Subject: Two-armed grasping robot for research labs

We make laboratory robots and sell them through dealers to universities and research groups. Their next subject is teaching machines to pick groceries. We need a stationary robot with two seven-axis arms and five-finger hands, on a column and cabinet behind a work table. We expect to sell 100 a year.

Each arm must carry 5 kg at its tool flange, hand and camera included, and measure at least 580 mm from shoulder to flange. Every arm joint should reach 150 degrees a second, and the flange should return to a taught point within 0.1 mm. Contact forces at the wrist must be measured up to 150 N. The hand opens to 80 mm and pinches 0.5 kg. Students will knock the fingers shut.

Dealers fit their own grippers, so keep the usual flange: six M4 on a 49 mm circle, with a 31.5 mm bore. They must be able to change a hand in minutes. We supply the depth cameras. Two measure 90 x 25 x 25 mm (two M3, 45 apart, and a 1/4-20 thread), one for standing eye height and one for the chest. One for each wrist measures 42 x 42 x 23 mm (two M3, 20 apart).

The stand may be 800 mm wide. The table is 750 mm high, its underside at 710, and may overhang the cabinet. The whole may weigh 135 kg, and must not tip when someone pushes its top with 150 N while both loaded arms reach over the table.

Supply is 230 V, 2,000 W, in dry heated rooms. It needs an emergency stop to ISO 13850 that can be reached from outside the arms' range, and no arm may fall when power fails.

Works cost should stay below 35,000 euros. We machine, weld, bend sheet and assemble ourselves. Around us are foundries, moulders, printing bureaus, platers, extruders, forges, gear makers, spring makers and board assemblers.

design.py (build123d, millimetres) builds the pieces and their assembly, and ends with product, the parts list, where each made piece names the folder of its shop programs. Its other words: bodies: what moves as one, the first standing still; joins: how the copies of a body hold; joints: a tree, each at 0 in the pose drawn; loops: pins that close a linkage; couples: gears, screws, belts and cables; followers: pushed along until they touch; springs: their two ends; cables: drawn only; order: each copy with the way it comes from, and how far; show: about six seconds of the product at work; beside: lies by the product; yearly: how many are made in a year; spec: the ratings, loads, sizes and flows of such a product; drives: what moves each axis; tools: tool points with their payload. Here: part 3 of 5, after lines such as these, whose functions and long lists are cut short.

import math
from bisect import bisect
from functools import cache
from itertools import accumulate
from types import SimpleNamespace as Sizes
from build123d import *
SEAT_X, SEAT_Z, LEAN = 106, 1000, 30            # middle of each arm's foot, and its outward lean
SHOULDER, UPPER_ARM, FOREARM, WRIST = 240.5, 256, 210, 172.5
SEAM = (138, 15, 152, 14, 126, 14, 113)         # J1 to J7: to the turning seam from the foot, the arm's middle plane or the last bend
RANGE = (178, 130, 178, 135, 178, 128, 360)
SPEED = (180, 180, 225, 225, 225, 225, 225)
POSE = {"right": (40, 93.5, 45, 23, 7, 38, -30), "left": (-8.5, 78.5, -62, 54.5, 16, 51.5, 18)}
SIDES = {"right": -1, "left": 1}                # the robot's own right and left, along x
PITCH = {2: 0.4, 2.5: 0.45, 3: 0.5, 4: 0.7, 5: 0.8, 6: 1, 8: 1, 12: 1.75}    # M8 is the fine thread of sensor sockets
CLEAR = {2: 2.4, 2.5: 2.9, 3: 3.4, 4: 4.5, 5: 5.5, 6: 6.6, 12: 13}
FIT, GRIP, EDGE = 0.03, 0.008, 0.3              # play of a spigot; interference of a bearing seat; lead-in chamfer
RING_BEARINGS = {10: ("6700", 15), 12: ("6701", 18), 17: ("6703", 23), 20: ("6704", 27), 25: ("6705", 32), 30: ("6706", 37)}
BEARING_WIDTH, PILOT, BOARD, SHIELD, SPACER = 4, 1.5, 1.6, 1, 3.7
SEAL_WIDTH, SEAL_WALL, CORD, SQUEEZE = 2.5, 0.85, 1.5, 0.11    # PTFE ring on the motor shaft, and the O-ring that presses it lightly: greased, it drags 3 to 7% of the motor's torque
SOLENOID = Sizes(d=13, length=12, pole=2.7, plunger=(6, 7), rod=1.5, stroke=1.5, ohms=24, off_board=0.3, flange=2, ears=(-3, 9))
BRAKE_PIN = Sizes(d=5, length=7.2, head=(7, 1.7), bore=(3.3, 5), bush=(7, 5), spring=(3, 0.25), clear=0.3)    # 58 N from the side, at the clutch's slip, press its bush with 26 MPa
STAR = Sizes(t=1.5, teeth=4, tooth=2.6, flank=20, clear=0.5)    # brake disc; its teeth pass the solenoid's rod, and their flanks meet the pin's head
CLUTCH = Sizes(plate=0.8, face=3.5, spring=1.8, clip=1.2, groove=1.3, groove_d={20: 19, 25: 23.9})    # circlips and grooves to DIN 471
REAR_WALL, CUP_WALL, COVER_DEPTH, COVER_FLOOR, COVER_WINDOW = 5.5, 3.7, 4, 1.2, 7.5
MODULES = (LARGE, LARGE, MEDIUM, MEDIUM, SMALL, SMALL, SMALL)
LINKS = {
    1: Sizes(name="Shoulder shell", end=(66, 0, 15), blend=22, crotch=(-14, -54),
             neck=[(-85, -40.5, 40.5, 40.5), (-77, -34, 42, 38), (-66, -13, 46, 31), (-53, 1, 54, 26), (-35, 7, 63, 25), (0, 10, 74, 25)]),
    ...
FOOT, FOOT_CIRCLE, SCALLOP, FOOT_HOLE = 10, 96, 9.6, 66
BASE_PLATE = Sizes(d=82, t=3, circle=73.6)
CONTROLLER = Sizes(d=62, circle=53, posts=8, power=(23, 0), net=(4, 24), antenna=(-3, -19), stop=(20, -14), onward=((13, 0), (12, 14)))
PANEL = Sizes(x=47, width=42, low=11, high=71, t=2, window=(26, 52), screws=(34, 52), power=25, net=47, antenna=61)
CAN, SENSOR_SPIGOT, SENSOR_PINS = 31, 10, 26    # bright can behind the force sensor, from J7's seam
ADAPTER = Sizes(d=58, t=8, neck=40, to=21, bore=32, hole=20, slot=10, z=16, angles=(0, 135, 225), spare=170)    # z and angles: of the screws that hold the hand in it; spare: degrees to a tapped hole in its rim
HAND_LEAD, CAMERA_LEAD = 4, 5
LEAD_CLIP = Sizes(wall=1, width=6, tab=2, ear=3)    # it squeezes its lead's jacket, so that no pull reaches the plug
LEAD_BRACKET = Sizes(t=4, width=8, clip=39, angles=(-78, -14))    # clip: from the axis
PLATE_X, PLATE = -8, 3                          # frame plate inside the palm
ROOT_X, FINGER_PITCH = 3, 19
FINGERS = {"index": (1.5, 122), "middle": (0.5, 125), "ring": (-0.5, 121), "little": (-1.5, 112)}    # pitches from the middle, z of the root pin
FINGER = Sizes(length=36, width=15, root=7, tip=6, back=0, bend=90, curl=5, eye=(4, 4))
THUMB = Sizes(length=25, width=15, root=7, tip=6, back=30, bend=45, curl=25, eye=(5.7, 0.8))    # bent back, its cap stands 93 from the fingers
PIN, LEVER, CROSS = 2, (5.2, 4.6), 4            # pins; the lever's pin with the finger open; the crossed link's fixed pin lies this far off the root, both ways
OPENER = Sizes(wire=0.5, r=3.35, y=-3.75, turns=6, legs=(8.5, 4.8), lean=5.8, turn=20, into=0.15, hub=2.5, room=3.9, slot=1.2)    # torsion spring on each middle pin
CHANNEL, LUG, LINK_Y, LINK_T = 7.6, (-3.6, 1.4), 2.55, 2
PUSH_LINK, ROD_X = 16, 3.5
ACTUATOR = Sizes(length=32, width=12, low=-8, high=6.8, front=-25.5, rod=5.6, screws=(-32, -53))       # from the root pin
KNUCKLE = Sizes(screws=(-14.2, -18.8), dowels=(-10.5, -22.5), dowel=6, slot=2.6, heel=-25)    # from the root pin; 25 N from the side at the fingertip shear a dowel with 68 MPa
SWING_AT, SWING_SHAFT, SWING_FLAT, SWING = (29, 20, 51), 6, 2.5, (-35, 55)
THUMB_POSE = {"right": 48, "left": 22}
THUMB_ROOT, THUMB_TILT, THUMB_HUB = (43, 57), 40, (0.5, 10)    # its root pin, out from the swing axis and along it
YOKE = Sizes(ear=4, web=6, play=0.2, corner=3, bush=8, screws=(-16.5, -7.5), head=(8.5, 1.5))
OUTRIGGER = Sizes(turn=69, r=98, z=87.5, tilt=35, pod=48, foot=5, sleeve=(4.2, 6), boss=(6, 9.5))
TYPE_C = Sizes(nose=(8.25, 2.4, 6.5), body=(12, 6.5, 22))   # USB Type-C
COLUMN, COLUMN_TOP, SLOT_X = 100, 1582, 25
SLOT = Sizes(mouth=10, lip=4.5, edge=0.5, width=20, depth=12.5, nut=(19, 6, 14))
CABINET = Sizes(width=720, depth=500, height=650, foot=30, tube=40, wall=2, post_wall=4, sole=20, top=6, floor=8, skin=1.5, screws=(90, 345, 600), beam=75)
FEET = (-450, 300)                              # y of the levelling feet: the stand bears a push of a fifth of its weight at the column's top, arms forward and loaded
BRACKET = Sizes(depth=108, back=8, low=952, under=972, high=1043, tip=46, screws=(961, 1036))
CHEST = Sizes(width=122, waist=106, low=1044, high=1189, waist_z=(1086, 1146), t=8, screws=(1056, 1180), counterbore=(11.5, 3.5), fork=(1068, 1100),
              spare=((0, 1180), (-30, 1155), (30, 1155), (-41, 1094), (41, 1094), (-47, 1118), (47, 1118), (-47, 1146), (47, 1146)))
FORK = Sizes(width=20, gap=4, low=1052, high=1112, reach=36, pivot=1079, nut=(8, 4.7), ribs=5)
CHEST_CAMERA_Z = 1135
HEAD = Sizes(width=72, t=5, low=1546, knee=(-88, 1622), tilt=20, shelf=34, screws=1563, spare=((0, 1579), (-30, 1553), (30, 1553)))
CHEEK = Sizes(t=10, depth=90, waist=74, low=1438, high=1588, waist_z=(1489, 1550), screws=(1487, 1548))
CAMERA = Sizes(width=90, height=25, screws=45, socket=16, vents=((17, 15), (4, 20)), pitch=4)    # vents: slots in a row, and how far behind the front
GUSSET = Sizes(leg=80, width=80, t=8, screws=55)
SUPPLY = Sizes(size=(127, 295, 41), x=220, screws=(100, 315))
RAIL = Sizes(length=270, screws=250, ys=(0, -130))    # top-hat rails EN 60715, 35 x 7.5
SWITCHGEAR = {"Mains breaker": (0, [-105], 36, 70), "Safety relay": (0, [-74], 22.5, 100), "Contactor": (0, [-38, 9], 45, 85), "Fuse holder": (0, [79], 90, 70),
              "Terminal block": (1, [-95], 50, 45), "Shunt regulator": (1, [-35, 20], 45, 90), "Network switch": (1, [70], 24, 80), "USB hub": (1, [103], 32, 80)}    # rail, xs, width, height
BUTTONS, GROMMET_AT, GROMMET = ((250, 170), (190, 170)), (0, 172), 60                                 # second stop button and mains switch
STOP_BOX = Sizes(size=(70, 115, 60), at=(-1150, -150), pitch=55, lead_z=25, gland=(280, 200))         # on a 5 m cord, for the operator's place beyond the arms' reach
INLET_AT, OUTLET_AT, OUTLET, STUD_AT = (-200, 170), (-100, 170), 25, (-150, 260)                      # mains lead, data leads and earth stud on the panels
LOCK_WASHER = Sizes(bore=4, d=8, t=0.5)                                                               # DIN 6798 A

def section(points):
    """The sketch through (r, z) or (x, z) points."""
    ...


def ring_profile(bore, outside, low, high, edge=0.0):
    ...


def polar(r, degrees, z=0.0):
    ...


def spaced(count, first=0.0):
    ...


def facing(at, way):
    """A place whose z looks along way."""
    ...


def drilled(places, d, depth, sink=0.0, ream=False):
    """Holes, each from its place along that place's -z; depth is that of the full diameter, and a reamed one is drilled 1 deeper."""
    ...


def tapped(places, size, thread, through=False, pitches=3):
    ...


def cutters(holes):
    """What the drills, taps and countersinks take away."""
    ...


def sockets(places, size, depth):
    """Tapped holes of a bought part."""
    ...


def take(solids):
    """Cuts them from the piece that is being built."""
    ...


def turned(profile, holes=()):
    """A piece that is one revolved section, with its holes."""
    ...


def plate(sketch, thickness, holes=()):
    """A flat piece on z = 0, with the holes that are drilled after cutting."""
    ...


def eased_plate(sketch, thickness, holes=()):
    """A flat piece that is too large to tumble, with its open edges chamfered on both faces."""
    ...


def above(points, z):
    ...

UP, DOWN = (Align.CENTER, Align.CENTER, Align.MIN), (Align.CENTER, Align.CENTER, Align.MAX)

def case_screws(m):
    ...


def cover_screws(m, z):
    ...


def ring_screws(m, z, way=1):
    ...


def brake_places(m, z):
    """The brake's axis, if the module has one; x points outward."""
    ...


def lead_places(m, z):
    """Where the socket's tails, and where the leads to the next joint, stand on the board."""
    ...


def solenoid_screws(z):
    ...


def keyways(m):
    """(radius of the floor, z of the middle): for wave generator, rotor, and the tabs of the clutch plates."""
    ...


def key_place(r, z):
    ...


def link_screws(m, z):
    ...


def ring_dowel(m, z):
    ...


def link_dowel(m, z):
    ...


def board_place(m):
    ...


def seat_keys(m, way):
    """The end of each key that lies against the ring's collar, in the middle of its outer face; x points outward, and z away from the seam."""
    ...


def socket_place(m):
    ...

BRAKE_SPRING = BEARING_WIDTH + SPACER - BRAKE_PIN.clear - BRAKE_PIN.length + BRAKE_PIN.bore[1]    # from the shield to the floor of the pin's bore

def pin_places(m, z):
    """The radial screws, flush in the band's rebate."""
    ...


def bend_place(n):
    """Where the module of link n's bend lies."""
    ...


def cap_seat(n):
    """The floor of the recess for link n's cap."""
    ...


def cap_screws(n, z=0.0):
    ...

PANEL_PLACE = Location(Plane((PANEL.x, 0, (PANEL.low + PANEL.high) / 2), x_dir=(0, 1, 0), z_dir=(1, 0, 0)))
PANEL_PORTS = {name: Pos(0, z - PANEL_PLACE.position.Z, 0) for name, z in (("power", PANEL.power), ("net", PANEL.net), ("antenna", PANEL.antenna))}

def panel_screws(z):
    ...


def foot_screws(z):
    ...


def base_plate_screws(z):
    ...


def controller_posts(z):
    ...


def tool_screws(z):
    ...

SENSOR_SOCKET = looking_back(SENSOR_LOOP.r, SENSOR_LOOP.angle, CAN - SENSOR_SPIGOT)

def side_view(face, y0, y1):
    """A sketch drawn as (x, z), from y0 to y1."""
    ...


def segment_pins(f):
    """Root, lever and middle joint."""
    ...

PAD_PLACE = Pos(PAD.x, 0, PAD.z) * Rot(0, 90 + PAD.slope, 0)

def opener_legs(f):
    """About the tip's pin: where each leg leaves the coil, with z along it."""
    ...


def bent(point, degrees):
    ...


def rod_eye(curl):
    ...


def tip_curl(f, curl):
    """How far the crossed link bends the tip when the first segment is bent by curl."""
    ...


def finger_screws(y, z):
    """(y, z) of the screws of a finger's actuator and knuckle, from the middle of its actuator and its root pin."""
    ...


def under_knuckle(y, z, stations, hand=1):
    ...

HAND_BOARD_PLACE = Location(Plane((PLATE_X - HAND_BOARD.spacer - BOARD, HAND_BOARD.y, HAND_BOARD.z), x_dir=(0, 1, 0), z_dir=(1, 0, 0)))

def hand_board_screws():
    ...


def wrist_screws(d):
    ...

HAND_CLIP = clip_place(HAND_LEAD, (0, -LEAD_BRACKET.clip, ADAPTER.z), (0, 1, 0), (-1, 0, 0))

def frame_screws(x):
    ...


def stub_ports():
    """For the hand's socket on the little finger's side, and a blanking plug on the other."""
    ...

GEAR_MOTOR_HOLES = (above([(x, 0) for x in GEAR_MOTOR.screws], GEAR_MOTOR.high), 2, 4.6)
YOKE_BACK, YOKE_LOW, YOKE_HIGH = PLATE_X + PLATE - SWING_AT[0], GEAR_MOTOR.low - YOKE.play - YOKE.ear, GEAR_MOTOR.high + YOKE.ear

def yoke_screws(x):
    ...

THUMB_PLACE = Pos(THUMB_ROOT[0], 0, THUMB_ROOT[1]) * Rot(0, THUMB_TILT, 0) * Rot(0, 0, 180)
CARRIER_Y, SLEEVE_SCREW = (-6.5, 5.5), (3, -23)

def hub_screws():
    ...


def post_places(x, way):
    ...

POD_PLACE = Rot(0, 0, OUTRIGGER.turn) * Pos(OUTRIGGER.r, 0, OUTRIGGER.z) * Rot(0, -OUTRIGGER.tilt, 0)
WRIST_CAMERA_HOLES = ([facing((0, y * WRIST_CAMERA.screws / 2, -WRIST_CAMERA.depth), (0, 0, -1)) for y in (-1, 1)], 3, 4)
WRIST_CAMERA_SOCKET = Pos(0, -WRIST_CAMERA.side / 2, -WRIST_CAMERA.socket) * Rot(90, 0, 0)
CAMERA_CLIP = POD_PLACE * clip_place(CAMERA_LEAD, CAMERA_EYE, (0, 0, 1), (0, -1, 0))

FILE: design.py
# ================================================================== stand
def column_sketch():
    """A 100 x 100 slotted profile: eight T-slots, four cores for M12, a hollow middle and hollow corners."""
    edge = COLUMN / 2
    slot = [(edge + 1, SLOT.mouth / 2), (edge - SLOT.lip, SLOT.mouth / 2), (edge - SLOT.lip, SLOT.width / 2), (edge - SLOT.depth + 1.5, SLOT.width / 2), (edge - SLOT.depth - 2, 5.5)]
    with BuildSketch() as profile:
        RectangleRounded(COLUMN, COLUMN, 3)
        for turn in spaced(4):
            with Locations([Rot(0, 0, turn) * Pos(0, y) for y in (-SLOT_X, SLOT_X)]):
                Polygon(*slot, *[(x, -y) for x, y in slot[::-1]], align=None, mode=Mode.SUBTRACT)
            with Locations(Rot(0, 0, turn)):
                Polygon((0, 0), (15, -15), (28, -15), (37, -11), (46, -11), (46, 11), (37, 11), (28, 15), (15, 15), align=None, mode=Mode.SUBTRACT)
        mouths = lambda v: max(abs(v.X), abs(v.Y)) > edge - SLOT.lip - 0.1 and abs(min(abs(v.X), abs(v.Y)) - SLOT_X) < SLOT.mouth / 2 + 0.1
        fillet(profile.vertices().filter_by(mouths), SLOT.edge)
        with GridLocations(2 * SLOT_X, 2 * SLOT_X, 2, 2):
            Circle((12 - PITCH[12]) / 2, mode=Mode.SUBTRACT)
        with GridLocations(COLUMN - 15, COLUMN - 15, 2, 2):
            RectangleRounded(7.5, 7.5, 1, mode=Mode.SUBTRACT)
    return profile.sketch


def column_screws(z):
    return [facing((x * SLOT_X, y * SLOT_X, z), (0, 0, -1)) for x in (-1, 1) for y in (-1, 1)]


def column_holes():
    return tapped(column_screws(0), 12, 28)


def make_column():
    return plate(column_sketch(), COLUMN_TOP - CABINET.height, column_holes())


def make_slot_nut():
    """z = 0 bears on the slot's lips."""
    with BuildPart() as nut:
        Box(SLOT.nut[0], SLOT.nut[2], SLOT.nut[1], align=DOWN)
        Box(SLOT.mouth - 0.4, SLOT.nut[2], 2, align=UP)
        Cylinder(3, 20, mode=Mode.SUBTRACT)
    return nut.part


SEAT = Pos(SEAT_X, 0, SEAT_Z) * Rot(0, LEAN, 0)


def bracket_outline():
    face, (tip_x, _, tip_z) = COLUMN / 2 + BRACKET.back, (SEAT * Pos(BRACKET.tip, 0, 0)).position
    return [(COLUMN / 2, BRACKET.low), (face, BRACKET.low), (face, BRACKET.under), (tip_x, BRACKET.under), (tip_x, tip_z),
            (face, SEAT_Z + (SEAT_X - face) * math.tan(math.radians(LEAN))), (face, BRACKET.high), (COLUMN / 2, BRACKET.high)]


def slot_places(t, heights, xs=(-SLOT_X, SLOT_X)):
    """On the column's +x face, t out from it, over its slots."""
    return [Location(Plane((COLUMN / 2 + t, y, z), x_dir=(0, 1, 0), z_dir=(1, 0, 0))) for z in heights for y in xs]


def bracket_holes():
    seats = [SEAT * p for p in foot_screws(0)]
    return (drilled(slot_places(BRACKET.back, BRACKET.screws), CLEAR[6], BRACKET.back)
            + tapped([p for p in seats if p.position.X < SEAT_X], 5, 12) + tapped([p for p in seats if p.position.X > SEAT_X], 5, 15, through=True))


def make_shoulder_bracket():
    with BuildPart() as bracket:
        add(side_view(Face(Wire.make_polygon(bracket_outline())), -BRACKET.depth / 2, BRACKET.depth / 2))
        take(cutters(bracket_holes()))
    return bracket.part


def chest_sketch():
    """Drawn as (x, z)."""
    with BuildSketch() as chest:
        with Locations((0, (CHEST.low + CHEST.high) / 2)):
            Rectangle(CHEST.width, CHEST.high - CHEST.low)
        fillet(chest.vertices().group_by(Axis.Y)[-1], 9)
        with Locations([(side * (CHEST.waist / 2 + 15), sum(CHEST.waist_z) / 2) for side in (-1, 1)]):
            RectangleRounded(30, CHEST.waist_z[1] - CHEST.waist_z[0], 6, mode=Mode.SUBTRACT)
    return chest.sketch


def chest_screws():
    return above([(x, z) for x in (-SLOT_X, SLOT_X) for z in CHEST.screws], CHEST.t)


def chest_holes():
    return drilled(chest_screws(), CLEAR[6], CHEST.t) + tapped(above([*CHEST.spare, *[(0, z) for z in CHEST.fork]], CHEST.t), 4, CHEST.t, through=True)


def make_chest_plate():
    with BuildPart() as chest:
        add(plate(chest_sketch(), CHEST.t, chest_holes()))
        with Locations(chest_screws()):
            Cylinder(CHEST.counterbore[0] / 2, CHEST.counterbore[1], align=DOWN, mode=Mode.SUBTRACT)
    return chest.part


CHEST_FACE = -COLUMN / 2 - CHEST.t
FORK_PIVOT = facing((0, CHEST_FACE - FORK.reach + 12, FORK.pivot), (-1, 0, 0))
FORK_NUT = FORK_PIVOT * Pos(0, 0, FORK.nut[1] - FORK.width / 2) * Rot(180, 0, 0)

def make_camera_fork():
    """Two cheeks that the thumb screw draws onto the blade of the camera's shoe; a hexagon pocket keeps its nut from turning."""
    with BuildPart() as fork:
        with BuildSketch(Plane.YZ) as cheek:
            with Locations((CHEST_FACE - FORK.reach / 2, (FORK.low + FORK.high) / 2)):
                Rectangle(FORK.reach, FORK.high - FORK.low)
            fillet(cheek.vertices().group_by(Axis.X)[0], 10)
        extrude(amount=FORK.width / 2, both=True)
        with Locations((0, CHEST_FACE - 10, FORK.pivot)):
            Box(FORK.gap, 40, 100, align=(Align.CENTER, Align.MAX, Align.CENTER), mode=Mode.SUBTRACT)
        with Locations(FORK_PIVOT):
            Cylinder(CLEAR[5] / 2, 30, mode=Mode.SUBTRACT)
        with BuildSketch(Plane(FORK_NUT)):
            RegularPolygon(FORK.nut[0] / 2 + 0.1, 6, major_radius=False)
        extrude(amount=FORK.nut[1], mode=Mode.SUBTRACT)
        with BuildSketch(Plane.XZ.offset(FORK.reach - CHEST_FACE)):
            with Locations((0, (FORK.low + FORK.high) / 2)), GridLocations((FORK.width + FORK.gap) / 2, 8, 2, FORK.ribs):
                RectangleRounded(3.5, 6, 1)
        extrude(amount=-1.5, mode=Mode.SUBTRACT)
        with Locations([facing((0, CHEST_FACE - 5, z), (0, -1, 0)) for z in CHEST.fork]):
            Cylinder(CLEAR[4] / 2, 12, mode=Mode.SUBTRACT)
            Cylinder(3.7, 40, align=UP, mode=Mode.SUBTRACT)
    return fork.part


SHOE_Z = CHEST_CAMERA_Z - CAMERA.height / 2


def make_camera_shoe():
    with BuildPart() as shoe:
        with Locations((0, FORK_PIVOT.position.Y, SHOE_Z)):
            Cone(15, 19, 7, align=DOWN)
            Cylinder(6.35 / 2, 5, align=UP)
        with BuildSketch(Plane.YZ):
            with Locations((FORK_PIVOT.position.Y, (FORK.pivot + SHOE_Z - 12) / 2)):
                SlotCenterToCenter(SHOE_Z - 12 - FORK.pivot, 18, rotation=90)
        extrude(amount=FORK.gap / 2, both=True)
        with Locations(FORK_PIVOT):
            Cylinder(2.6, 30, mode=Mode.SUBTRACT)
    return shoe.part


def make_thumb_screw(d, length, wing):
    """With a wing knob, or a plain round one."""
    with BuildPart() as screw:
        revolve(section([(0, -length), (d / 2, -length, 0.5), (d / 2, 0), (5.5, 0), (5.5, 17, 1.5), (0, 17)]), Axis.Z)
        if wing:
            with BuildSketch(Plane.XY.offset(7)):
                SlotOverall(26, 7)
            extrude(amount=9)
    return screw.part


def make_nut(d, flats, height):
    with BuildPart() as nut:
        with BuildSketch():
            RegularPolygon(flats / 2, 6, major_radius=False)
            Circle(d / 2, mode=Mode.SUBTRACT)
        extrude(amount=height)
    return nut.part


CAMERA_HOLES = ([facing((x * CAMERA.screws / 2, 0, -CAMERA.height), (0, 0, -1)) for x in (-1, 1)], 3, 4)
TRIPOD_HOLE = ([facing((0, -CAMERA.height / 2, -CAMERA.height / 2), (0, -1, 0))], 6.35, 6)
CAMERA_SOCKET = Pos(-CAMERA.width / 2, 0, -CAMERA.socket) * Rot(0, -90, 0)


def make_depth_camera():
    """It looks along +z, and +y is its top, with the vents."""
    with BuildPart() as camera:
        with BuildSketch(Plane.XY.offset(-0.8)):
            SlotOverall(CAMERA.width, CAMERA.height)
        extrude(amount=0.8 - CAMERA.height)
        fillet(camera.edges().group_by(Axis.Z)[0], 4)
        for slots, behind in CAMERA.vents:
            with Locations((0, CAMERA.height / 2, -behind)), GridLocations(CAMERA.pitch, 0, slots, 1):
                Box(CAMERA.pitch - 1, 2, 2.5, mode=Mode.SUBTRACT)
        with Locations(CAMERA_SOCKET):
            Box(*TYPE_C.nose, align=DOWN, mode=Mode.SUBTRACT)
        take(sockets(*CAMERA_HOLES) + sockets(*TRIPOD_HOLE))
    return camera.part


HEAD_SHELF = Pos(0, *HEAD.knee) * Rot(-HEAD.tilt, 0, 0)
HEAD_CAMERA = HEAD_SHELF * Pos(0, 13 - HEAD.shelf, 0) * Rot(180, 0, 0) * Pos(0, 0, CAMERA.height)


def make_head_mount():
    face, on = -COLUMN / 2, lambda y, z: tuple((HEAD_SHELF * Pos(0, y, z)).position)[1:]
    with BuildPart() as mount:
        with BuildSketch(Plane.YZ):
            Polygon((face, HEAD.low), (face, COLUMN_TOP + 6), on(3, HEAD.t), on(-HEAD.shelf, HEAD.t), on(-HEAD.shelf, 0), on(0, 0), (face - HEAD.t, COLUMN_TOP), (face - HEAD.t, HEAD.low), align=None)
        extrude(amount=HEAD.width / 2, both=True)
        fillet(mount.edges().filter_by(lambda e: abs(e.length - HEAD.t) < 0.01), 5)
        with Locations([Rot(0, 0, -90) * p for p in slot_places(0, [HEAD.screws])]):
            Cylinder(CLEAR[6] / 2, 20, mode=Mode.SUBTRACT)
        with Locations([facing((x, face, z), (0, -1, 0)) for x, z in HEAD.spare]):
            Cylinder(CLEAR[4] / 2, 14, mode=Mode.SUBTRACT)
        with Locations([HEAD_CAMERA * p for p in CAMERA_HOLES[0]]):
            Cylinder(CLEAR[3] / 2, 20, mode=Mode.SUBTRACT)
    return mount.part


def cheek_sketch():
    """Drawn as (y, z)."""
    with BuildSketch() as cheek:
        with Locations((0, (CHEEK.low + CHEEK.high) / 2)):
            Rectangle(CHEEK.depth, CHEEK.high - CHEEK.low)
        chamfer(cheek.vertices().group_by(Axis.Y)[0], 16)
        fillet(cheek.vertices().group_by(Axis.Y)[-1], 6)
        with Locations([(side * (CHEEK.waist / 2 + 15), sum(CHEEK.waist_z) / 2) for side in (-1, 1)]):
            RectangleRounded(30, CHEEK.waist_z[1] - CHEEK.waist_z[0], 6, mode=Mode.SUBTRACT)
    return cheek.sketch


def cheek_holes():
    return drilled(above([(y, z) for y in (-SLOT_X, SLOT_X) for z in CHEEK.screws], CHEEK.t), CLEAR[6], CHEEK.t)


def make_side_plate():
    return plate(cheek_sketch(), CHEEK.t, cheek_holes())


def gusset_screws():
    """In the column, and in the cabinet's top."""
    return slot_places(GUSSET.t, [CABINET.height + GUSSET.screws]), above([(COLUMN / 2 + GUSSET.screws, y) for y in (-SLOT_X, SLOT_X)], CABINET.height + GUSSET.t)


def make_gusset():
    g, x, z = GUSSET, COLUMN / 2, CABINET.height
    with BuildPart() as gusset:
        add(side_view(Face(Wire.make_polygon([(x, z), (x + g.leg, z), (x + g.leg, z + g.t), (x + g.t, z + g.leg), (x, z + g.leg)])), -g.width / 2, g.width / 2))
        with Locations([(x + g.t, y, z + g.t) for y in (-g.width / 4 + 1, g.width / 4 - 1)]):
            Box(g.leg, g.width / 2 - 7, g.leg, align=(Align.MIN, Align.CENTER, Align.MIN), mode=Mode.SUBTRACT)
        with Locations(*gusset_screws()):
            Cylinder(CLEAR[6] / 2, 2 * g.t + 1, mode=Mode.SUBTRACT)
    return gusset.part


FRAME_X, FRAME_Y = (CABINET.width - CABINET.tube) / 2 - CABINET.skin, (CABINET.depth - CABINET.tube) / 2 - CABINET.skin    # middle of the posts
FRAME_LOW, FRAME_HIGH = CABINET.foot + CABINET.sole, CABINET.height - CABINET.top
FLOOR_Z = FRAME_LOW + CABINET.tube + CABINET.floor
LONG_RAIL, SHORT_RAIL, POST = 2 * FRAME_X - CABINET.tube, 2 * FRAME_Y - CABINET.tube, FRAME_HIGH - FRAME_LOW


def post_holes():
    return tapped([facing(polar(CABINET.tube / 2, a, z - FRAME_LOW), polar(1, a)) for a in (0, 90) for z in CABINET.screws], 4, CABINET.post_wall, through=True)


def make_tube(length, wall, holes=()):
    with BuildSketch() as tube:
        RectangleRounded(CABINET.tube, CABINET.tube, wall + 2)
        RectangleRounded(CABINET.tube - 2 * wall, CABINET.tube - 2 * wall, 2, mode=Mode.SUBTRACT)
    return plate(tube.sketch, length, holes)


def foot_plate_sketch():
    """A bar under both posts of a side; it runs forward under the work table."""
    with BuildSketch() as foot:
        with Locations((0, sum(FEET) / 2)):
            Rectangle(CABINET.tube, FEET[1] - FEET[0] + CABINET.tube)
    return foot.sketch


def foot_plate_holes():
    return tapped([Pos(0, y, CABINET.sole) for y in FEET], 12, CABINET.sole, through=True)


def make_foot_plate():
    return eased_plate(foot_plate_sketch(), CABINET.sole, foot_plate_holes())


def make_levelling_foot():
    return turned([(0, 0), (25, 0), (25, 6), (10, 14), (10, CABINET.foot), (6, CABINET.foot), (6, CABINET.foot + 25, 1), (0, CABINET.foot + 25)])


def top_sketch():
    with BuildSketch() as top:
        RectangleRounded(CABINET.width, CABINET.depth, 3)
        for points, d in (([tuple(p.position)[:2] for p in column_screws(0)], CLEAR[12]), (BUTTONS, 22.3), ([GROMMET_AT], GROMMET)):
            with Locations(points):
                Circle(d / 2, mode=Mode.SUBTRACT)
    return top.sketch


def top_holes():
    return tapped(above([tuple((Rot(0, 0, a) * p).position) for a in (90, -90) for p in gusset_screws()[1]], CABINET.top), 6, CABINET.top, through=True)


def make_top_plate():
    return eased_plate(top_sketch(), CABINET.top, top_holes())


def floor_sketch():
    with BuildSketch() as floor:
        RectangleRounded(LONG_RAIL - 10, SHORT_RAIL + 30, 5)
    return floor.sketch


def supply_screws(z):
    return above([(x * SUPPLY.screws[0] / 2, y * SUPPLY.screws[1] / 2) for x in (-1, 1) for y in (-1, 1)], z)


def rail_screws(z, ys=RAIL.ys):
    return above([(side * RAIL.screws / 2, y) for y in ys for side in (-1, 1)], z)


EARTH_AT = (-120, 170)


def floor_holes():
    return tapped([Pos(side * SUPPLY.x, 0) * p for side in (-1, 1) for p in supply_screws(CABINET.floor)] + rail_screws(CABINET.floor) + above([EARTH_AT], CABINET.floor), 4, CABINET.floor, through=True)


def floor_sinks():
    """The holes lie open underneath, where their edges are broken."""
    return [h for hole in floor_holes() for h in drilled([hole.place * Pos(0, 0, -CABINET.floor) * Rot(180, 0, 0)], hole.d, 1, sink=hole.tap + 2 * EDGE)]


def make_floor_plate():
    """It carries the electrics, and keeps the stand's weight low."""
    return eased_plate(floor_sketch(), CABINET.floor, floor_holes() + floor_sinks())


def cabinet_panel_screws(which):
    return [(side * (FRAME_Y if which == "side" else FRAME_X), z) for side in (-1, 1) for z in CABINET.screws]


def cabinet_panel_sketch(which):
    """Drawn as (along, z). Each has an earth stud; the rear one has vents, glands for the mains lead and the stop box's cord, and the data leads' grommet."""
    half = CABINET.depth / 2 if which == "side" else CABINET.width / 2 - CABINET.skin - 1
    with BuildSketch() as panel:
        with Locations((0, (FRAME_LOW + FRAME_HIGH) / 2)):
            RectangleRounded(2 * half, POST - 2, 2)
        with Locations(cabinet_panel_screws(which)):
            Circle(2.5, mode=Mode.SUBTRACT)
        with Locations(STUD_AT):
            Circle(2, mode=Mode.SUBTRACT)
        if which == "rear":
            with Locations(OUTLET_AT):
                Circle(OUTLET / 2, mode=Mode.SUBTRACT)
            with Locations([(x, z + 16 * k) for x in (60, 220) for z in (110, 500) for k in range(4)]):
                SlotOverall(120, 5, mode=Mode.SUBTRACT)
            with Locations(INLET_AT, STOP_BOX.gland):
                Circle(8.1, mode=Mode.SUBTRACT)
    return panel.sketch


def make_cabinet_panel(which):
    return eased_plate(cabinet_panel_sketch(which), CABINET.skin)


def make_power_supply():
    with BuildPart() as supply:
        Box(*SUPPLY.size, align=UP)
        Box(SUPPLY.size[0], SUPPLY.screws[1] + 16, 2, align=UP)
        with Locations(supply_screws(0)):
            Cylinder(CLEAR[4] / 2, 6, mode=Mode.SUBTRACT)
        with Locations([facing((x, SUPPLY.size[1] / 2, 22), (0, 1, 0)) for x in (-30, 10)]):
            Cylinder(17, 4, mode=Mode.SUBTRACT)
    return supply.part


def make_top_hat_rail():
    with BuildPart() as rail:
        with BuildSketch(Plane.YZ):
            Polygon(*(half := [(13.5, 0), (13.5, 6.5), (17.5, 6.5), (17.5, 7.5), (12.5, 7.5), (12.5, 1)]), *[(-y, z) for y, z in half[::-1]], align=None)
        extrude(amount=RAIL.length / 2, both=True)
        with Locations(rail_screws(0, [0])):
            Cylinder(CLEAR[4] / 2, 6, mode=Mode.SUBTRACT)
    return rail.part


def make_switchgear(name):
    """Clipped on the top-hat rail."""
    _, _, width, height = SWITCHGEAR[name]
    with BuildPart() as device:
        with Locations((0, 0, 4.5)):
            Box(width, 85, 0.7 * height, align=UP)
            Box(width, 45, height, align=UP)
        with Locations((0, 0, 7.5)):
            Box(width, 35, 1, align=DOWN, mode=Mode.SUBTRACT)
            Box(width, 31, 4, align=DOWN, mode=Mode.SUBTRACT)
    return device.part


def make_button(head):
    """For a 22.3 hole, IEC 60947-5-1."""
    return turned([(0, -50), (10, -50, 1), (10, -16), (11, -16), (11, 0), (15, 0), (15, 8), (10, 8), (10, 16), (head / 2, 16), (head / 2, 26, 4), (0, 26)])


STOP_BOX_HOLES = (above([(0, side * STOP_BOX.pitch / 2) for side in (-1, 1)], STOP_BOX.size[2]), 22, 52)


def make_stop_box():
    width, length, height = STOP_BOX.size
    with BuildPart() as box:
        with BuildSketch():
            RectangleRounded(width, length, 8)
        extrude(amount=height)
        fillet(box.edges().group_by(Axis.Z)[-1], 3)
        with Locations(facing((0, length / 2, STOP_BOX.lead_z), (0, 1, 0))):
            Cylinder(9.5, 20, align=UP)
        take(sockets(*STOP_BOX_HOLES))
    return box.part


def make_mains_switch():
    with BuildPart() as switch:
        add(make_button(29))
        with BuildSketch(Plane.XY.offset(22)):
            SlotOverall(28, 8)
        extrude(amount=14)
    return switch.part


def make_grommet(hole, wall):
    r = hole / 2
    return turned([(r - 4, 2, 1), (r + 4, 2, 1), (r + 4, 0), (r, 0), (r, -wall), (r + 2, -wall), (r + 2, -wall - 2, 1), (r - 4, -wall - 2, 1)])


def with_lock_washer(fastener):
    """A nut or screw for the eye of an earth lead, with a captive toothed washer whose teeth are pressed flat"""
    with BuildPart() as locked:
        add(Pos(0, 0, LOCK_WASHER.t) * fastener)
        revolve(section(ring_profile(LOCK_WASHER.bore, LOCK_WASHER.d, 0, LOCK_WASHER.t)), Axis.Z)
    return locked.part


def make_stud():
    return turned([(0, 0), (2, 0), (2, 10, 0.45), (0, 10)])


def make_gland():
    return turned([(4.1, -8), (8, -8, 0.5), (8, 0), (11, 0), (11, 5), (9.5, 5), (9.5, 20, 3), (4.1, 20)])


# ================================================================== where each copy lies, what it moves with, and the order of assembly
places, bodies, joins, joints, couples, loops, followers, springs, drives, tools, cables, order = {}, {"stand": []}, [], [], [], [], [], [], [], [], [], []
X, Y, Z = Vector(1, 0, 0), Vector(0, 1, 0), Vector(0, 0, 1)


def point(at, x=0.0, y=0.0, z=0.0):
    return [round(v, 4) for v in (at * Pos(x, y, z)).position]


def toward(at, way=Z):
    return [round(v, 7) for v in (at * Pos(way)).position - at.position]


def copy(piece, at, body):
    places.setdefault(piece, []).append(at)
    bodies.setdefault(body, []).append(f"{piece}-{len(places[piece])}")
    return bodies[body][-1]


def bring(steps, names, way, travel):
    steps.append({"put": names, "from": way, "travel": travel})


def put(steps, piece, at, body, way, travel, *held):
    """One copy that comes from way; held: (copy, join) pairs."""
    name = copy(piece, at, body)
    bring(steps, [name], way, travel)
    joins.extend([name, other, how] for other, how in held)
    return name


def screw(steps, piece, spots, body, travel=0):
    """Screws, each along its own axis; those that are parallel go in at one step."""
    ways = {}
    for at in spots:
        ways.setdefault(tuple(round(v, 5) for v in toward(at)), []).append(copy(piece, at, body))
    for way, names in ways.items():
        bring(steps, names, list(way), travel or float(piece.rpartition("x")[2]) + 3)


def group(steps, name, inner, way, travel):
    steps.append({"group": name, "steps": inner})
    bring(steps, ["@" + name], way, travel)


def hinge(name, on, moves, at, axis=Z, **more):
    joints.append({"name": name, "type": "hinge", "on": on, "moves": moves, "at": point(at), "axis": toward(at, axis), **more})


def bearing(steps, bore, at, bodies_of, way, travel):
    inner, outer = (copy(f"Bearing {RING_BEARINGS[bore][0]} {ring} ring", at, body) for ring, body in zip(("inner", "outer"), bodies_of))
    bring(steps, [inner, outer], way, travel)
    return inner, outer


def build_module(name, m, at, out, fixed, turning):
    """The steps that build one joint module; at and out: its place on the fixed and on the turning link."""
    steps, rotor, front, rear, size, number = [], name + " rotor", toward(at), toward(at, -Z), m.name, int(name[-1])
    bend = number % 2 == 0
    hinge(rotor, fixed, rotor, at)
    housing = put(steps, f"{size} housing", at, fixed, front, 50)
    seal_z = m.bearing_z + 0.25
    ring = put(steps, f"O-ring {m.front + CORD:g}x{CORD}", at * Pos(0, 0, seal_z + SEAL_WIDTH / 2), fixed, rear, 40, (housing, "press"))
    put(steps, f"Shaft seal {m.front}", at * Pos(0, 0, seal_z), fixed, rear, 40, (ring, "press"))
    stator = put(steps, f"{size} stator", at, fixed, rear, 35, (housing, "glue"))

    aside = []    # each bearing is pressed by the ring that sits on or in the motor shaft; its other ring slides into place, so that no force passes the balls
    shaft = put(aside, f"{size} motor shaft", at, rotor, front, 60)
    front_bearing = bearing(aside, m.front, at * Pos(0, 0, m.wall_z), (rotor, fixed), front, 30)
    put(aside, "Key", at * key_place(*keyways(m)[1]), rotor, toward(at, X), 5, (shaft, "press"))
    magnets = put(aside, f"{size} rotor", at, rotor, rear, 40, (shaft, "glue"))
    put(aside, f"Spacer {m.rear}", at * Pos(0, 0, m.rear_z), rotor, rear, 25, (shaft, "glue"))
    rear_bearing = bearing(aside, m.rear, at * Pos(0, 0, m.rear_z - BEARING_WIDTH), (rotor, fixed), rear, 20)
    stem_bearings = [bearing(aside, m.stem, at * Pos(0, 0, z), (turning, rotor), way, 20) for z, way in ((m.nose - BEARING_WIDTH, front), (m.tail, rear))]
    group(steps, rotor, aside, rear, 65)

    aside = []
    cup = put(aside, f"{size} rear housing", at, fixed, front, 30)
    for p in brake_places(m, m.cup_z):
        put(aside, "Bush 5x7x5", at * p, fixed, front, 8, (cup, "press"))
    put(aside, f"{size} shield", at * Pos(0, 0, m.rear_z), fixed, front, 5, (cup, "glue"))    # bonded with its lead hole in line, so that it can't turn and cut the lead
    group(steps, name + " rear housing", aside, rear, 25)
    screw(steps, "Pan screw M2x5", [at * p for p in case_screws(m)], fixed)

    put(steps, "Key", at * key_place(*keyways(m)[0]), rotor, toward(at, X), 5, (shaft, "press"))
    aside = []
    reducer = [copy(f"{size} {part}", where, body) for part, where, body in
               (("flexspline", at, fixed), ("crossed rollers", at, fixed), ("circular spline", out, turning), ("wave generator", at, rotor))]
    bring(aside, reducer, front, 25)
    put(aside, f"O-ring {m.oring}x1", at * Pos(0, 0, 0.39 - m.ring), fixed, rear, 5, (reducer[0], "press"))
    put(aside, f"O-ring {m.oring}x1", out * Pos(0, 0, m.ring - 0.39), turning, front, 5, (reducer[2], "press"))
    for where, way, body, part in [(at, -1, fixed, reducer[0])] + [(out, 1, turning, reducer[2])] * (not bend):
        for p in seat_keys(m, way):
            put(aside, "Seat key", where * p, body, toward(where * p, X), 5, (part, "press"))
    group(steps, name + " reducer", aside, front, 25)
    screw(steps, f"Cap screw M{m.screw}x{m.length}", [at * p for p in ring_screws(m, -m.ring - m.foot, -1)], fixed)
    if bend:    # a bend's torque passes through the flange, by its screws and two dowels; a roll's goes straight from the spline into the shell
        # No press force may pass the crossed rollers: the spline's dowel slides in, and retaining compound fills its play; the flange's goes in on the bench.
        put(steps, f"{size} dowel", out * ring_dowel(m, m.ring - m.dowel_depth), turning, front, 15, (reducer[2], "glue"))
        aside = []
        flange = put(aside, f"{size} output flange", out, turning, front, 75)
        put(aside, f"{size} dowel", out * link_dowel(m, m.top - m.engaged), turning, front, 15, (flange, "press"))
        group(steps, name + " flange", aside, front, 75)
    else:
        flange = put(steps, f"{size} output flange", out, turning, front, 75)
    screw(steps, f"Cap screw M{m.screw}x{m.length}", [out * p for p in ring_screws(m, m.ring + m.brim)], turning)

    if m.brake:
        star, spring_z = name + " brake disc", m.disc_z + CLUTCH.plate
        (seat,), pin_body = (at * p for p in brake_places(m, m.rear_z - BRAKE_SPRING)), name + " brake pin"
        spring = put(steps, "Brake spring", seat, fixed, rear, 25)
        pin = put(steps, "Brake pin", seat * Pos(0, 0, BRAKE_PIN.bore[1] - BRAKE_PIN.length), pin_body, rear, 25)    # a tooth of the disc, turned over it, keeps it in until the cover is on
        springs.append({"copy": spring, "from": [fixed, point(seat, z=BRAKE_SPRING)], "to": [pin_body, point(seat)]})
        put(steps, f"{size} wave spring", at * Pos(0, 0, spring_z), rotor, rear, 20)
        pressed = put(steps, f"{size} clutch plate", at * Pos(0, 0, m.disc_z), rotor, rear, 20)
        disc = put(steps, f"{size} brake disc", at * Pos(0, 0, m.disc_z - STAR.t), star, rear, 20)
        put(steps, f"{size} clutch plate", at * Pos(0, 0, m.clip_z), rotor, rear, 20)
        put(steps, f"Circlip {m.rear}", at * Pos(0, 0, m.clip_z - CLUTCH.clip), rotor, rear, 20)
        hinge(name + " clutch", rotor, star, at, holds_by=[pressed, disc])
    put(steps, f"{size} motor encoder ring", at, rotor, rear, 20, (shaft, "glue"))
    put(steps, f"{size} output encoder ring", out, turning, rear, 15, (flange, "glue"))
    put(steps, f"{size} encoder reader", at, fixed, rear, 10)
    aside = []
    board = put(aside, f"{size} drive board", at * board_place(m), fixed, rear, 10)
    socket = put(aside, f"{size} socket", at * socket_place(m), fixed, rear, 10, (board, "solder"))
    group(steps, name + " board", aside, rear, 10)    # it comes with the onward leads; the motor's cores are then soldered on its open rear face
    aside = []
    cover = put(aside, f"{size} cover", at, fixed, rear, 10)
    put(aside, f"{size} lead bush", at * lead_places(m, m.end)[1], fixed, front, 8, (cover, "press"))
    for p in brake_places(m, m.end):
        brake = name + " brake"
        solenoid = [copy("Brake solenoid", at * p, fixed), copy("Brake plunger", at * p, brake)]
        bring(aside, solenoid, rear, 25)
        screw(aside, "Pan screw M2x4", [at * p * q for q in solenoid_screws(COVER_FLOOR)], fixed)
        slide = {"type": "slide", "on": fixed, "axis": rear, "range": [0, SOLENOID.stroke]}
        joints.extend([slide | {"name": brake, "moves": brake, "at": point(at * p), "holds_by": solenoid},    # the coil holds the plunger on its pole
                       slide | {"name": pin_body, "moves": pin_body, "at": point(seat)}])
        followers.append({"joint": pin_body, "between": [pin, solenoid[1]], "toward": 1})
    group(steps, name + " cover", aside, rear, 40)    # the solenoid's lead is plugged in while the cover is this far off
    screw(steps, "Pan screw M2x14", [at * p for p in cover_screws(m, m.end)], fixed)
    put(steps, f"{size} plug", at * socket_place(m), fixed, rear, 10, (socket, "press"))    # on the lead from the joint before, while the module is still in front of its shell

    joins.extend([[front_bearing[1], housing, "glue"], [front_bearing[0], shaft, "press"], [rear_bearing[0], shaft, "press"], [reducer[3], shaft, "glue"]])
    joins.extend(join for inner, outer in stem_bearings for join in ([inner, flange, "glue"], [outer, shaft, "press"]))    # the glue is retaining compound
    # With the flexspline held and the circular spline as output, the ratio is one more than the reducer's nominal one.
    couples.append({"follows": rotor, "drive": name, "ratio": (m.ratio + 1) * (-1 if bend else 1), "between": [reducer[3], reducer[2]], "unit": True})
    drives.append({"joint": name, "by": [stator, magnets], "rated": m.torque[0], "peak": m.torque[1], "speed": SPEED[number - 1], "brake": bool(m.brake)})
    return steps


def link_frames(side):
    """The base, then links 1 to 7. A link's origin is the middle of the bend that it carries or hangs on."""
    frames = [Rot(0, 0, 0 if SIDES[side] > 0 else 180) * SEAT]
    for k, (angle, length) in enumerate(zip(POSE[side], (SHOULDER, 0, UPPER_ARM, 0, FOREARM, 0, 0))):
        frames.append(frames[-1] * Pos(0, 0, length) * (Rot(0, angle, 0) if k % 2 else Rot(0, 0, angle)))
    return frames


def module_places(side, j):
    """Module j (0 to 6) on its fixed and on its turning link."""
    frame = link_frames(side)[j]
    at = frame * (bend_place(j) if j % 2 else Pos(0, 0, SEAM[j]))
    return at, at * Rot(0, 0, -POSE[side][j] if j % 2 else POSE[side][j])


def link_name(side, j):
    return f"{side} link {j}" if j else "stand"


def fasten_seat(steps, m, at, z, band_z, body, shell, band=True):
    screw(steps, f"Sunk screw M{m.pin}x{m.pin_length}", [at * p for p in pin_places(m, z)], body)
    if band:
        steps.append({"put": [copy(f"{m.name} band", at * Pos(0, 0, band_z), body)], "in_place": "opened"})
        joins.append([bodies[body][-1], shell, "press"])


def build_base(side):
    at, steps = link_frames(side)[0], []
    put(steps, "Base shell", at, "stand", toward(at), 100)
    aside, out, panel = [], toward(at, X), at * PANEL_PLACE
    put(aside, "Connector panel", panel, "stand", out, 20)
    for port, piece in (("power", "Power socket"), ("net", "Network socket"), ("antenna", "Antenna socket")):
        put(aside, piece, panel * PANEL_PORTS[port] * Pos(0, 0, PANEL.t), "stand", out, 20)
        put(aside, piece + " nut", panel * PANEL_PORTS[port], "stand", toward(at, -X), 20)
    group(steps, f"{side} panel", aside, out, 25)
    screw(steps, "Button screw M2.5x6", [panel * p for p in panel_screws(PANEL.t)], "stand")
    aside, floor = [], at * Pos(0, 0, 0.2)
    put(aside, "Base plate", floor, "stand", toward(at), 20)
    screw(aside, "Standoff", [floor * p for p in controller_posts(BASE_PLATE.t)], "stand", 10)
    put(aside, "Controller board", floor * Pos(0, 0, BASE_PLATE.t + CONTROLLER.posts), "stand", toward(at), 10)
    screw(aside, "Pan screw M3x6", [floor * p for p in controller_posts(BASE_PLATE.t + CONTROLLER.posts + BOARD)], "stand")
    group(steps, f"{side} controller", aside, toward(at, -Z), 30)
    screw(steps, "Sunk screw M2.5x8", [floor * p for p in base_plate_screws(0)], "stand")
    group(order, f"{side} base", steps, toward(at), 40)
    screw(order, "Cap screw M5x20", [at * p for p in foot_screws(FOOT)], "stand", 70)
    for port, piece in (("power", "Power plug"), ("net", "Network plug"), ("antenna", "Antenna"))[:3 if side == "left" else 2]:
        socket = f"{piece.split()[0]} socket-{len(places['Base shell'])}"
        put(order, piece, panel * PANEL_PORTS[port] * Pos(0, 0, PANEL.t), "stand", out, 15, (socket, "press"))    # pushed in and locked by its coupling nut


def build_arm(side):
    frames, shell = link_frames(side), f"Base shell-{len(places['Base shell'])}"
    for j, m in enumerate(MODULES):
        (at, out), name, fixed, turning = module_places(side, j), f"{side} J{j + 1}", link_name(side, j), link_name(side, j + 1)
        hinge(name, fixed, turning, at, -Z if j % 2 else Z, range=[-RANGE[j] - POSE[side][j], RANGE[j] - POSE[side][j]])
        group(order, name + " module", build_module(name, m, at, out, fixed, turning), toward(at), 75)
        fasten_seat(order, m, at, -m.pin_z, -m.band_z, fixed, shell)
        shell = put(order, LINKS[j + 1].name if j < 6 else "Sensor can", frames[j + 1] if j < 6 else out, turning, toward(at), 75 if j % 2 else 25)
        if j % 2:
            screw(order, f"Button screw M{m.link_screw}x{m.link_length}", [out * p for p in link_screws(m, m.top + m.web)], turning, 25)
            seat = frames[j + 1] * cap_seat(j + 1)
            put(order, LINKS[j + 1].name.replace("shell", "cap"), seat, turning, toward(seat), 10)
            screw(order, "Pan screw M2x4", [seat * p for p in cap_screws(j + 1, 1)], turning)
        else:
            fasten_seat(order, m, out, m.pin_z, m.band_z, turning, shell, band=j < 6 or side == "left")
    steps = []
    sensor = put(steps, "Force sensor", out, turning, toward(out), 20)
    put(steps, "Small plug", out * SENSOR_SOCKET, turning, toward(out, -Z), 15, (sensor, "press"))
    group(order, f"{side} force sensor", steps, toward(out), 70)    # it is plugged 60 in front of the can, and its leads curl back into their turn
    fasten_seat(order, m, out, SENSOR_PINS, SENSOR_PINS, turning, shell, band=side == "right")
    # The arm's rating at its flange, which takes in hand and camera (0.7 kg). Held level in the fingers, 110 further out, 2.7 kg load J6 to its rated torque.
    tools.append({"on": sensor, "at": point(frames[7], z=WRIST), "payload_kg": 5})


def link_place(at, start, end):
    """A flat link from one (x, z) to another, in the links' layer."""
    return at * Location(Plane((start[0], -LINK_T / 2, start[1]), x_dir=(end[0] - start[0], 0, end[1] - start[1]), z_dir=(0, 1, 0)))


def build_finger(name, at, base, seat, f):
    """at: the root pin, on the middle of the actuator; seat: the copy that it stands on. Gives the steps for its dowels, its drive, its screws and its joints, and the tip's place."""
    kind, dowels, drive, screws, aside, side, palm = "Thumb" if f is THUMB else "Finger", [], [], [], [], toward(at, Y), toward(at, X)
    first, tip, cross, push, rod = (f"{name} {part}" for part in ("first segment", "tip", "crossed link", "push link", "rod"))
    root = at * Pos(0, -LINK_Y, 0)
    segment = root * Rot(0, f.curl, 0)
    end = segment * Pos(0, 0, f.length) * Rot(0, tip_curl(f, f.curl), 0)
    lever, eye, anchor = bent(LEVER, f.back + f.curl), (ROD_X, rod_eye(f.back + f.curl)), (-CROSS, CROSS)
    far = tuple(a + b for a, b in zip(bent((0, f.length), f.curl), bent(f.eye, f.curl + tip_curl(f, f.curl))))
    pin = lambda where, length, y: where * Pos(0, y - length, 0) * Rot(-90, 0, 0)

    for y, z in under_knuckle(0, 0, KNUCKLE.dowels):
        put(dowels, "Pin 2x6", at * facing((ACTUATOR.low - PLATE, y, z), X), base, palm, 8, (seat, "press"))    # knurled end in the plate
    knuckle = put(drive, "Thumb knuckle" if f is THUMB else "Knuckle", root * Pos(0, LUG[1], 0) * Rot(90, 0, 0), base, palm, 20)
    case, ram = copy("Actuator case", at, base), copy("Actuator rod", at * Pos(eye[0], 0, eye[1]), rod)
    bring(drive, [case, ram], palm, 20)
    put(drive, "Push link", link_place(at, lever, eye), push, palm, 15)
    put(drive, "Pin 2x6", pin(at * Pos(eye[0], 0, eye[1]), 6, 3), rod, side, 10, (ram, "press"))
    screw(screws, "Pan screw M2x6", [at * facing((ACTUATOR.low - PLATE, y, z), (-1, 0, 0)) for y, z in sum(finger_screws(0, 0), [])], base)
    put(aside, "Pin 2x6", pin(at * Pos(anchor[0], 0, anchor[1]), 6, LINK_T / 2), base, side, 10, (knuckle, "press"))
    put(aside, f"{kind} crossed link", link_place(at, anchor, far), cross, side, 10)
    outer = put(aside, f"{kind} tip", end, tip, toward(at, -Y), 15)
    put(aside, "Pin 2x6", pin(at * Pos(far[0], 0, far[1]), 6, LINK_T / 2), tip, side, 10, (outer, "press"))
    spring = put(aside, f"{kind} spring", end, tip, toward(at, -Y), 8)
    legs = [point(end * place, z=length) for place, length in zip(opener_legs(f), OPENER.legs)]
    springs.append({"copy": spring, "from": [first, legs[0]], "to": [tip, legs[1]]})
    inner = put(aside, f"{kind} first segment", segment, first, toward(segment, -X), 20)
    for x, z in segment_pins(f):
        put(aside, "Pin 2x14", pin(segment * Pos(x, 0, z), 14, 7), first, side, 16, (inner, "press"))
    if f is FINGER:
        put(aside, "Grip pad", end * PAD_PLACE, tip, toward(end * PAD_PLACE), 5, (outer, "glue"))

    hinge(name, base, first, root, Y, range=[-f.back - f.curl, f.bend - f.curl])
    hinge(tip, first, tip, end, Y)
    hinge(cross, base, cross, at * Pos(anchor[0], 0, anchor[1]), Y)
    joints.append({"name": rod, "type": "slide", "on": base, "moves": rod, "at": point(at, eye[0], 0, eye[1]), "axis": toward(at, -Z), "range": [eye[1] - rod_eye(0), eye[1] - rod_eye(f.back + f.bend)]})
    hinge(push, rod, push, at * Pos(eye[0], 0, eye[1]), Y)
    loops.extend({"between": pair, "at": point(at, x, 0, z), "axis": side} for pair, (x, z) in (([cross, tip], far), ([push, first], lever)))
    drives.append({"joint": name, "by": [case, ram], "rated": 0.42, "peak": 0.57, "speed": 90, "brake": True})    # 100 N on a lever of 4.6 to 6.9; no brake, but the screw locks itself
    return dowels, drive, screws, aside, end


def hand_place(side):
    return link_frames(side)[7] * Pos(0, 0, WRIST)


def on_hand(side, where):
    """A place on the right hand, or its mirror image on the left one."""
    flip = lambda v: (v[0], -SIDES[side] * v[1], v[2])
    return hand_place(side) * Location(Plane(flip(point(where)), x_dir=flip(toward(where, X)), z_dir=flip(toward(where))))

def wrist_camera_place(side):
    """Turned so that its socket lies at the pod's window."""
    return on_hand(side, POD_PLACE) * Rot(0, 0, 180 * (side == "left"))


def hand_socket_place(side):
    return on_hand(side, stub_ports()[0])


def clip_lead(steps, d, at, fastener, body):
    put(steps, f"Lead clip {d}", at, body, toward(at), 12)
    screw(steps, fastener, [at * Pos(0, 0, LEAD_CLIP.tab)], body)


def build_wrist(side):
    at, body, own = hand_place(side), link_name(side, 7), lambda where: on_hand(side, where)
    put(order, "Hand adapter", at, body, toward(at), 15)
    screw(order, "Button screw M4x16", [own(p) for p in tool_screws(ADAPTER.t)[2:5]], body)
    over = side == "left"
    put(order, "Lead bracket", at * Pos(0, 0, ADAPTER.t + LEAD_BRACKET.t * over) * Rot(180 * over, 0, 0), body, toward(at), 15)
    screw(order, "Cap screw M4x20", [own(tool_screws(ADAPTER.t + LEAD_BRACKET.t)[5])], body)
    steps, pod = [], wrist_camera_place(side)
    outrigger = put(steps, f"{side.title()} outrigger", at, body, toward(at), 20)
    for p in tool_screws(ADAPTER.t)[:2]:
        put(steps, "Clamp sleeve", own(p), body, toward(at), 10, (outrigger, "press"))
    camera = [copy("Wrist camera", pod, body), copy("Wrist camera glass", pod * Rot(0, 0, 90), body)]
    bring(steps, camera, toward(pod), 25)
    screw(steps, "Button screw M3x6", [pod * p * Pos(0, 0, 3) for p in WRIST_CAMERA_HOLES[0]], body)
    put(steps, "Angled USB plug", pod * WRIST_CAMERA_SOCKET, body, toward(pod * WRIST_CAMERA_SOCKET), 12, (camera[0], "press"))
    clip_lead(steps, CAMERA_LEAD, own(CAMERA_CLIP), "Tapping screw 2.2x9.5", body)
    group(order, f"{side} wrist camera", steps, toward(own(Rot(0, 0, OUTRIGGER.turn)), X), 30)
    screw(order, "Cap screw M4x20", [own(p) for p in tool_screws(ADAPTER.t + OUTRIGGER.foot)[:2]], body)


def build_hand(side):
    """It is built, wired and tried on the bench, and goes on the arm as one unit."""
    at, body, own, hand = hand_place(side), link_name(side, 7), lambda where: on_hand(side, where), []
    along, palm, back = toward(at), toward(at, X), toward(at, -X)
    put(hand, "Wrist stub", at, body, along, 15)
    screw(hand, "Blanking plug", [own(stub_ports()[1])], body, 10)
    socket = put(hand, "Hand socket", hand_socket_place(side), body, toward(hand_socket_place(side)), 10)

    steps = []
    frame = put(steps, "Palm frame", at * Location(Plane((PLATE_X + PLATE * (side == "left"), 0, 0), x_dir=(0, -SIDES[side], 0), z_dir=(-SIDES[side], 0, 0))), body, back, 20)
    for finger, (k, z) in FINGERS.items():
        dowels, drive, screws, pinned, _ = build_finger(f"{side} {finger}", own(Pos(ROOT_X, k * FINGER_PITCH, z)), body, frame, FINGER)
        steps += dowels
        group(steps, f"{side} {finger}", drive + pinned, palm, 25)
        steps += screws
    aside, axis, swing, thumb = [], own(Pos(SWING_AT)), own(Pos(SWING_AT) * Rot(0, 0, THUMB_POSE[side])), f"{side} thumb carrier"
    yoke = put(aside, "Thumb yoke", axis, body, palm, 20)
    put(aside, "Bush 6x8x4", axis * Pos(0, 0, YOKE_LOW), body, toward(at, -Z), 8, (yoke, "press"))
    put(aside, "Bush 6x8x6", axis * Pos(0, 0, THUMB_HUB[0] - 6.1), body, along, 8, (yoke, "press"))    # the carrier runs on its end
    worm = [copy("Worm drive case", axis, body), copy("Worm drive shaft", swing, thumb)]
    bring(aside, worm, palm, 35)
    screw(aside, "Pan screw M2x8", [axis * Pos(0, 0, YOKE.ear) * p for p in GEAR_MOTOR_HOLES[0]], body)
    put(aside, "Thumb spindle", swing, thumb, toward(at, -Z), 40)
    group(steps, f"{side} thumb drive", aside, palm, 20)
    screw(steps, "Button screw M3x8", [axis * p for p in yoke_screws(YOKE_BACK - PLATE)], body)
    for y, z in hand_board_screws():
        put(steps, "Board spacer", own(facing((PLATE_X, y, z), (-1, 0, 0))), body, back, 5)
    put(steps, "Hand board", own(HAND_BOARD_PLACE), body, back, 10)
    screw(steps, "Pan screw M2x8", [own(facing((HAND_BOARD_PLACE.position.X, y, z), (-1, 0, 0))) for y, z in hand_board_screws()], body)
    group(hand, f"{side} palm", steps, along, 30)
    screw(hand, "Button screw M3x8", [at * p for p in frame_screws(PLATE_X)], body)
    put(hand, f"{side.title()} palm cover", at, body, palm, 40)
    put(hand, f"{side.title()} back cover", at, body, back, 40)
    screw(hand, "Tapping screw 2.2x9.5", [own(p) for p in post_places(PLATE_X + PLATE + 1.6, 1)], body, 35)

    steps, root = [], swing * THUMB_PLACE
    carrier = put(steps, "Thumb carrier", swing, thumb, along, 20)
    dowels, drive, screws, pinned, end = build_finger(f"{side} thumb", root, thumb, carrier, THUMB)
    steps += dowels + drive + screws
    put(steps, "Thumb sleeve", root, thumb, toward(root), 80)
    screw(steps, "Pan screw M2x6", [root * facing((ACTUATOR.low - 2 * PLATE, *SLEEVE_SCREW), (-1, 0, 0))], thumb)
    steps += pinned
    put(steps, "Thumb cap", end, f"{side} thumb tip", toward(end), 20, (f"Thumb tip-{len(places['Thumb tip'])}", "glue"))
    group(hand, f"{side} whole thumb", steps, along, 15)    # its lead hangs out of the palm's slot, and is plugged into the actuator first
    screw(hand, "Set screw M3x4", [swing * p for p in hub_screws()], thumb)
    hinge(f"{side} thumb swing", body, thumb, swing, Z * -SIDES[side], range=[a - THUMB_POSE[side] for a in SWING])
    drives.append({"joint": f"{side} thumb swing", "by": worm, "rated": 0.4, "peak": 0.6, "speed": 90, "brake": True})    # no brake, but the worm locks itself

    group(order, f"{side} hand", hand, along, 15)
    screw(order, "Button screw M4x10", [at * p for p in wrist_screws(ADAPTER.neck)], body)
    put(order, "Hand plug", hand_socket_place(side), body, toward(hand_socket_place(side)), 10, (socket, "press"))
    clip_lead(order, HAND_LEAD, own(HAND_CLIP), "Pan screw M2x6", body)


def slot_nuts(turn, heights):
    """They slide down their slots from the column's top."""
    for z in heights:
        bring(order, [copy("Slot nut", Rot(0, 0, turn) * p, "stand") for p in slot_places(-SLOT.lip, [z])], [0, 0, 1], COLUMN_TOP - z + 20)


def into_cabinet(names, rise):
    order.append({"put": names, "path": [[0, 0, rise], [0, -CABINET.depth, 0]]})


def build_cabinet():
    up, c = [0, 0, 1], CABINET
    corners = [(FRAME_X, FRAME_Y, 0), (-FRAME_X, FRAME_Y, 90), (-FRAME_X, -FRAME_Y, 180), (FRAME_X, -FRAME_Y, 270)]
    posts = [put(order, "Post", Pos(x, y, FRAME_LOW) * Rot(0, 0, a), "stand", up, 50) for x, y, a in corners]
    for side, ends in ((1, (0, 3)), (-1, (1, 2))):
        put(order, "Foot plate", Pos(side * FRAME_X, 0, c.foot), "stand", [side, 0, 0], 50, *[(posts[k], "weld") for k in ends])
    levels = []
    for z in (FRAME_LOW + c.tube / 2, FRAME_HIGH - c.tube / 2):
        levels.append([put(order, "Long rail", facing((-LONG_RAIL / 2, side * FRAME_Y, z), X), "stand", up, 60, *[(posts[k], "weld") for k in ends]) for side, ends in ((1, (0, 1)), (-1, (2, 3)))])
        for side, ends in ((1, (0, 3)), (-1, (1, 2))):
            put(order, "Short rail", facing((side * FRAME_X, -SHORT_RAIL / 2, z), Y), "stand", up, 60, *[(posts[k], "weld") for k in ends])
        if len(levels) == 1:
            put(order, "Floor plate", Pos(0, 0, FLOOR_Z - c.floor), "stand", up, 60, *[(rail, "weld") for rail in levels[0]])
    beams = [put(order, "Short rail", facing((side * c.beam, -SHORT_RAIL / 2, z), Y), "stand", up, 60, *[(rail, "weld") for rail in levels[1]]) for side in (-1, 1)]
    put(order, "Top plate", Pos(0, 0, FRAME_HIGH), "stand", up, 50, *[(rail, "weld") for rail in levels[1] + beams])
    bring(order, [copy("Levelling foot", Pos(side * FRAME_X, y, 0), "stand") for side in (-1, 1) for y in FEET], [0, 0, -1], 30)

    into_cabinet([copy("Earth screw", Pos(*EARTH_AT, FLOOR_Z), "stand")], 100)
    for k, y in enumerate(RAIL.ys):
        into_cabinet([rail := copy("Top hat rail", Pos(0, y, FLOOR_Z), "stand")], 20)
        into_cabinet([copy("Button screw M4x6", p, "stand") for p in rail_screws(FLOOR_Z + 1, [y])], 120)
        for name, x in [(name, x) for name, (row, xs, _, _) in SWITCHGEAR.items() for x in xs if row == k]:
            device = copy(name, Pos(x, y, FLOOR_Z), "stand")
            order.append({"put": [device], "path": [[RAIL.length / 2 + 50 - x, 0, 0], [0, -CABINET.depth, 0]]})    # slid on here; each also clips on and off in its place
            joins.append([device, rail, "clamp"])
    for at in (Pos(side * SUPPLY.x, 0, FLOOR_Z) for side in (-1, 1)):
        into_cabinet([copy("Power supply", at, "stand")], 20)
        into_cabinet([copy("Button screw M4x6", at * p, "stand") for p in supply_screws(2)], 100)
    for name, (x, y) in zip(("Stop button", "Mains switch"), BUTTONS):
        put(order, name, Pos(x, y, c.height), "stand", up, 60)
        put(order, "Button nut", Pos(x, y, FRAME_HIGH), "stand", [0, 0, -1], 60)
    order.append({"put": [copy("Grommet", Pos(*GROMMET_AT, c.height), "stand")], "from": up, "travel": 20})
    put(order, "Stop box", Pos(STOP_BOX.at), "stand", up, 50)
    for name, p in zip(("Stop button", "Reset button"), STOP_BOX_HOLES[0]):
        put(order, name, Pos(STOP_BOX.at) * p, "stand", up, 60)


def close_cabinet():
    for name, turn, depth, post in (("Front panel", 0, FRAME_Y, FRAME_X), ("Rear panel", 180, FRAME_Y, FRAME_X), ("Side panel", 90, FRAME_X, FRAME_Y), ("Side panel", 270, FRAME_X, FRAME_Y)):
        at, steps = Rot(0, 0, turn) * Pos(0, -depth - CABINET.tube / 2, 0) * Rot(90, 0, 0), []
        panel = put(steps, name, at, "stand", toward(at), 30)
        stud = at * facing((*STUD_AT, CABINET.skin), -Z)
        put(steps, "Earth stud", stud, "stand", toward(at), 15, (panel, "press"))
        put(steps, "Nut M4", stud * Pos(0, 0, CABINET.skin + 1), "stand", toward(stud), 15)    # the eye of the earth lead lies under it
        if name == "Rear panel":
            for spot in (INLET_AT, STOP_BOX.gland):
                put(steps, "Cable gland", at * Pos(*spot, CABINET.skin), "stand", toward(at), 20)
                put(steps, "Gland nut", at * Pos(*spot, 0), "stand", toward(at, -Z), 20)
            put(steps, "Data grommet", at * Pos(*OUTLET_AT, CABINET.skin), "stand", toward(at), 20)
        group(order, f"panel at {turn}", steps, toward(at), 30)
        screw(order, "Button screw M4x6", [at * Pos(side * post, z, CABINET.skin) for side in (-1, 1) for z in CABINET.screws], "stand")
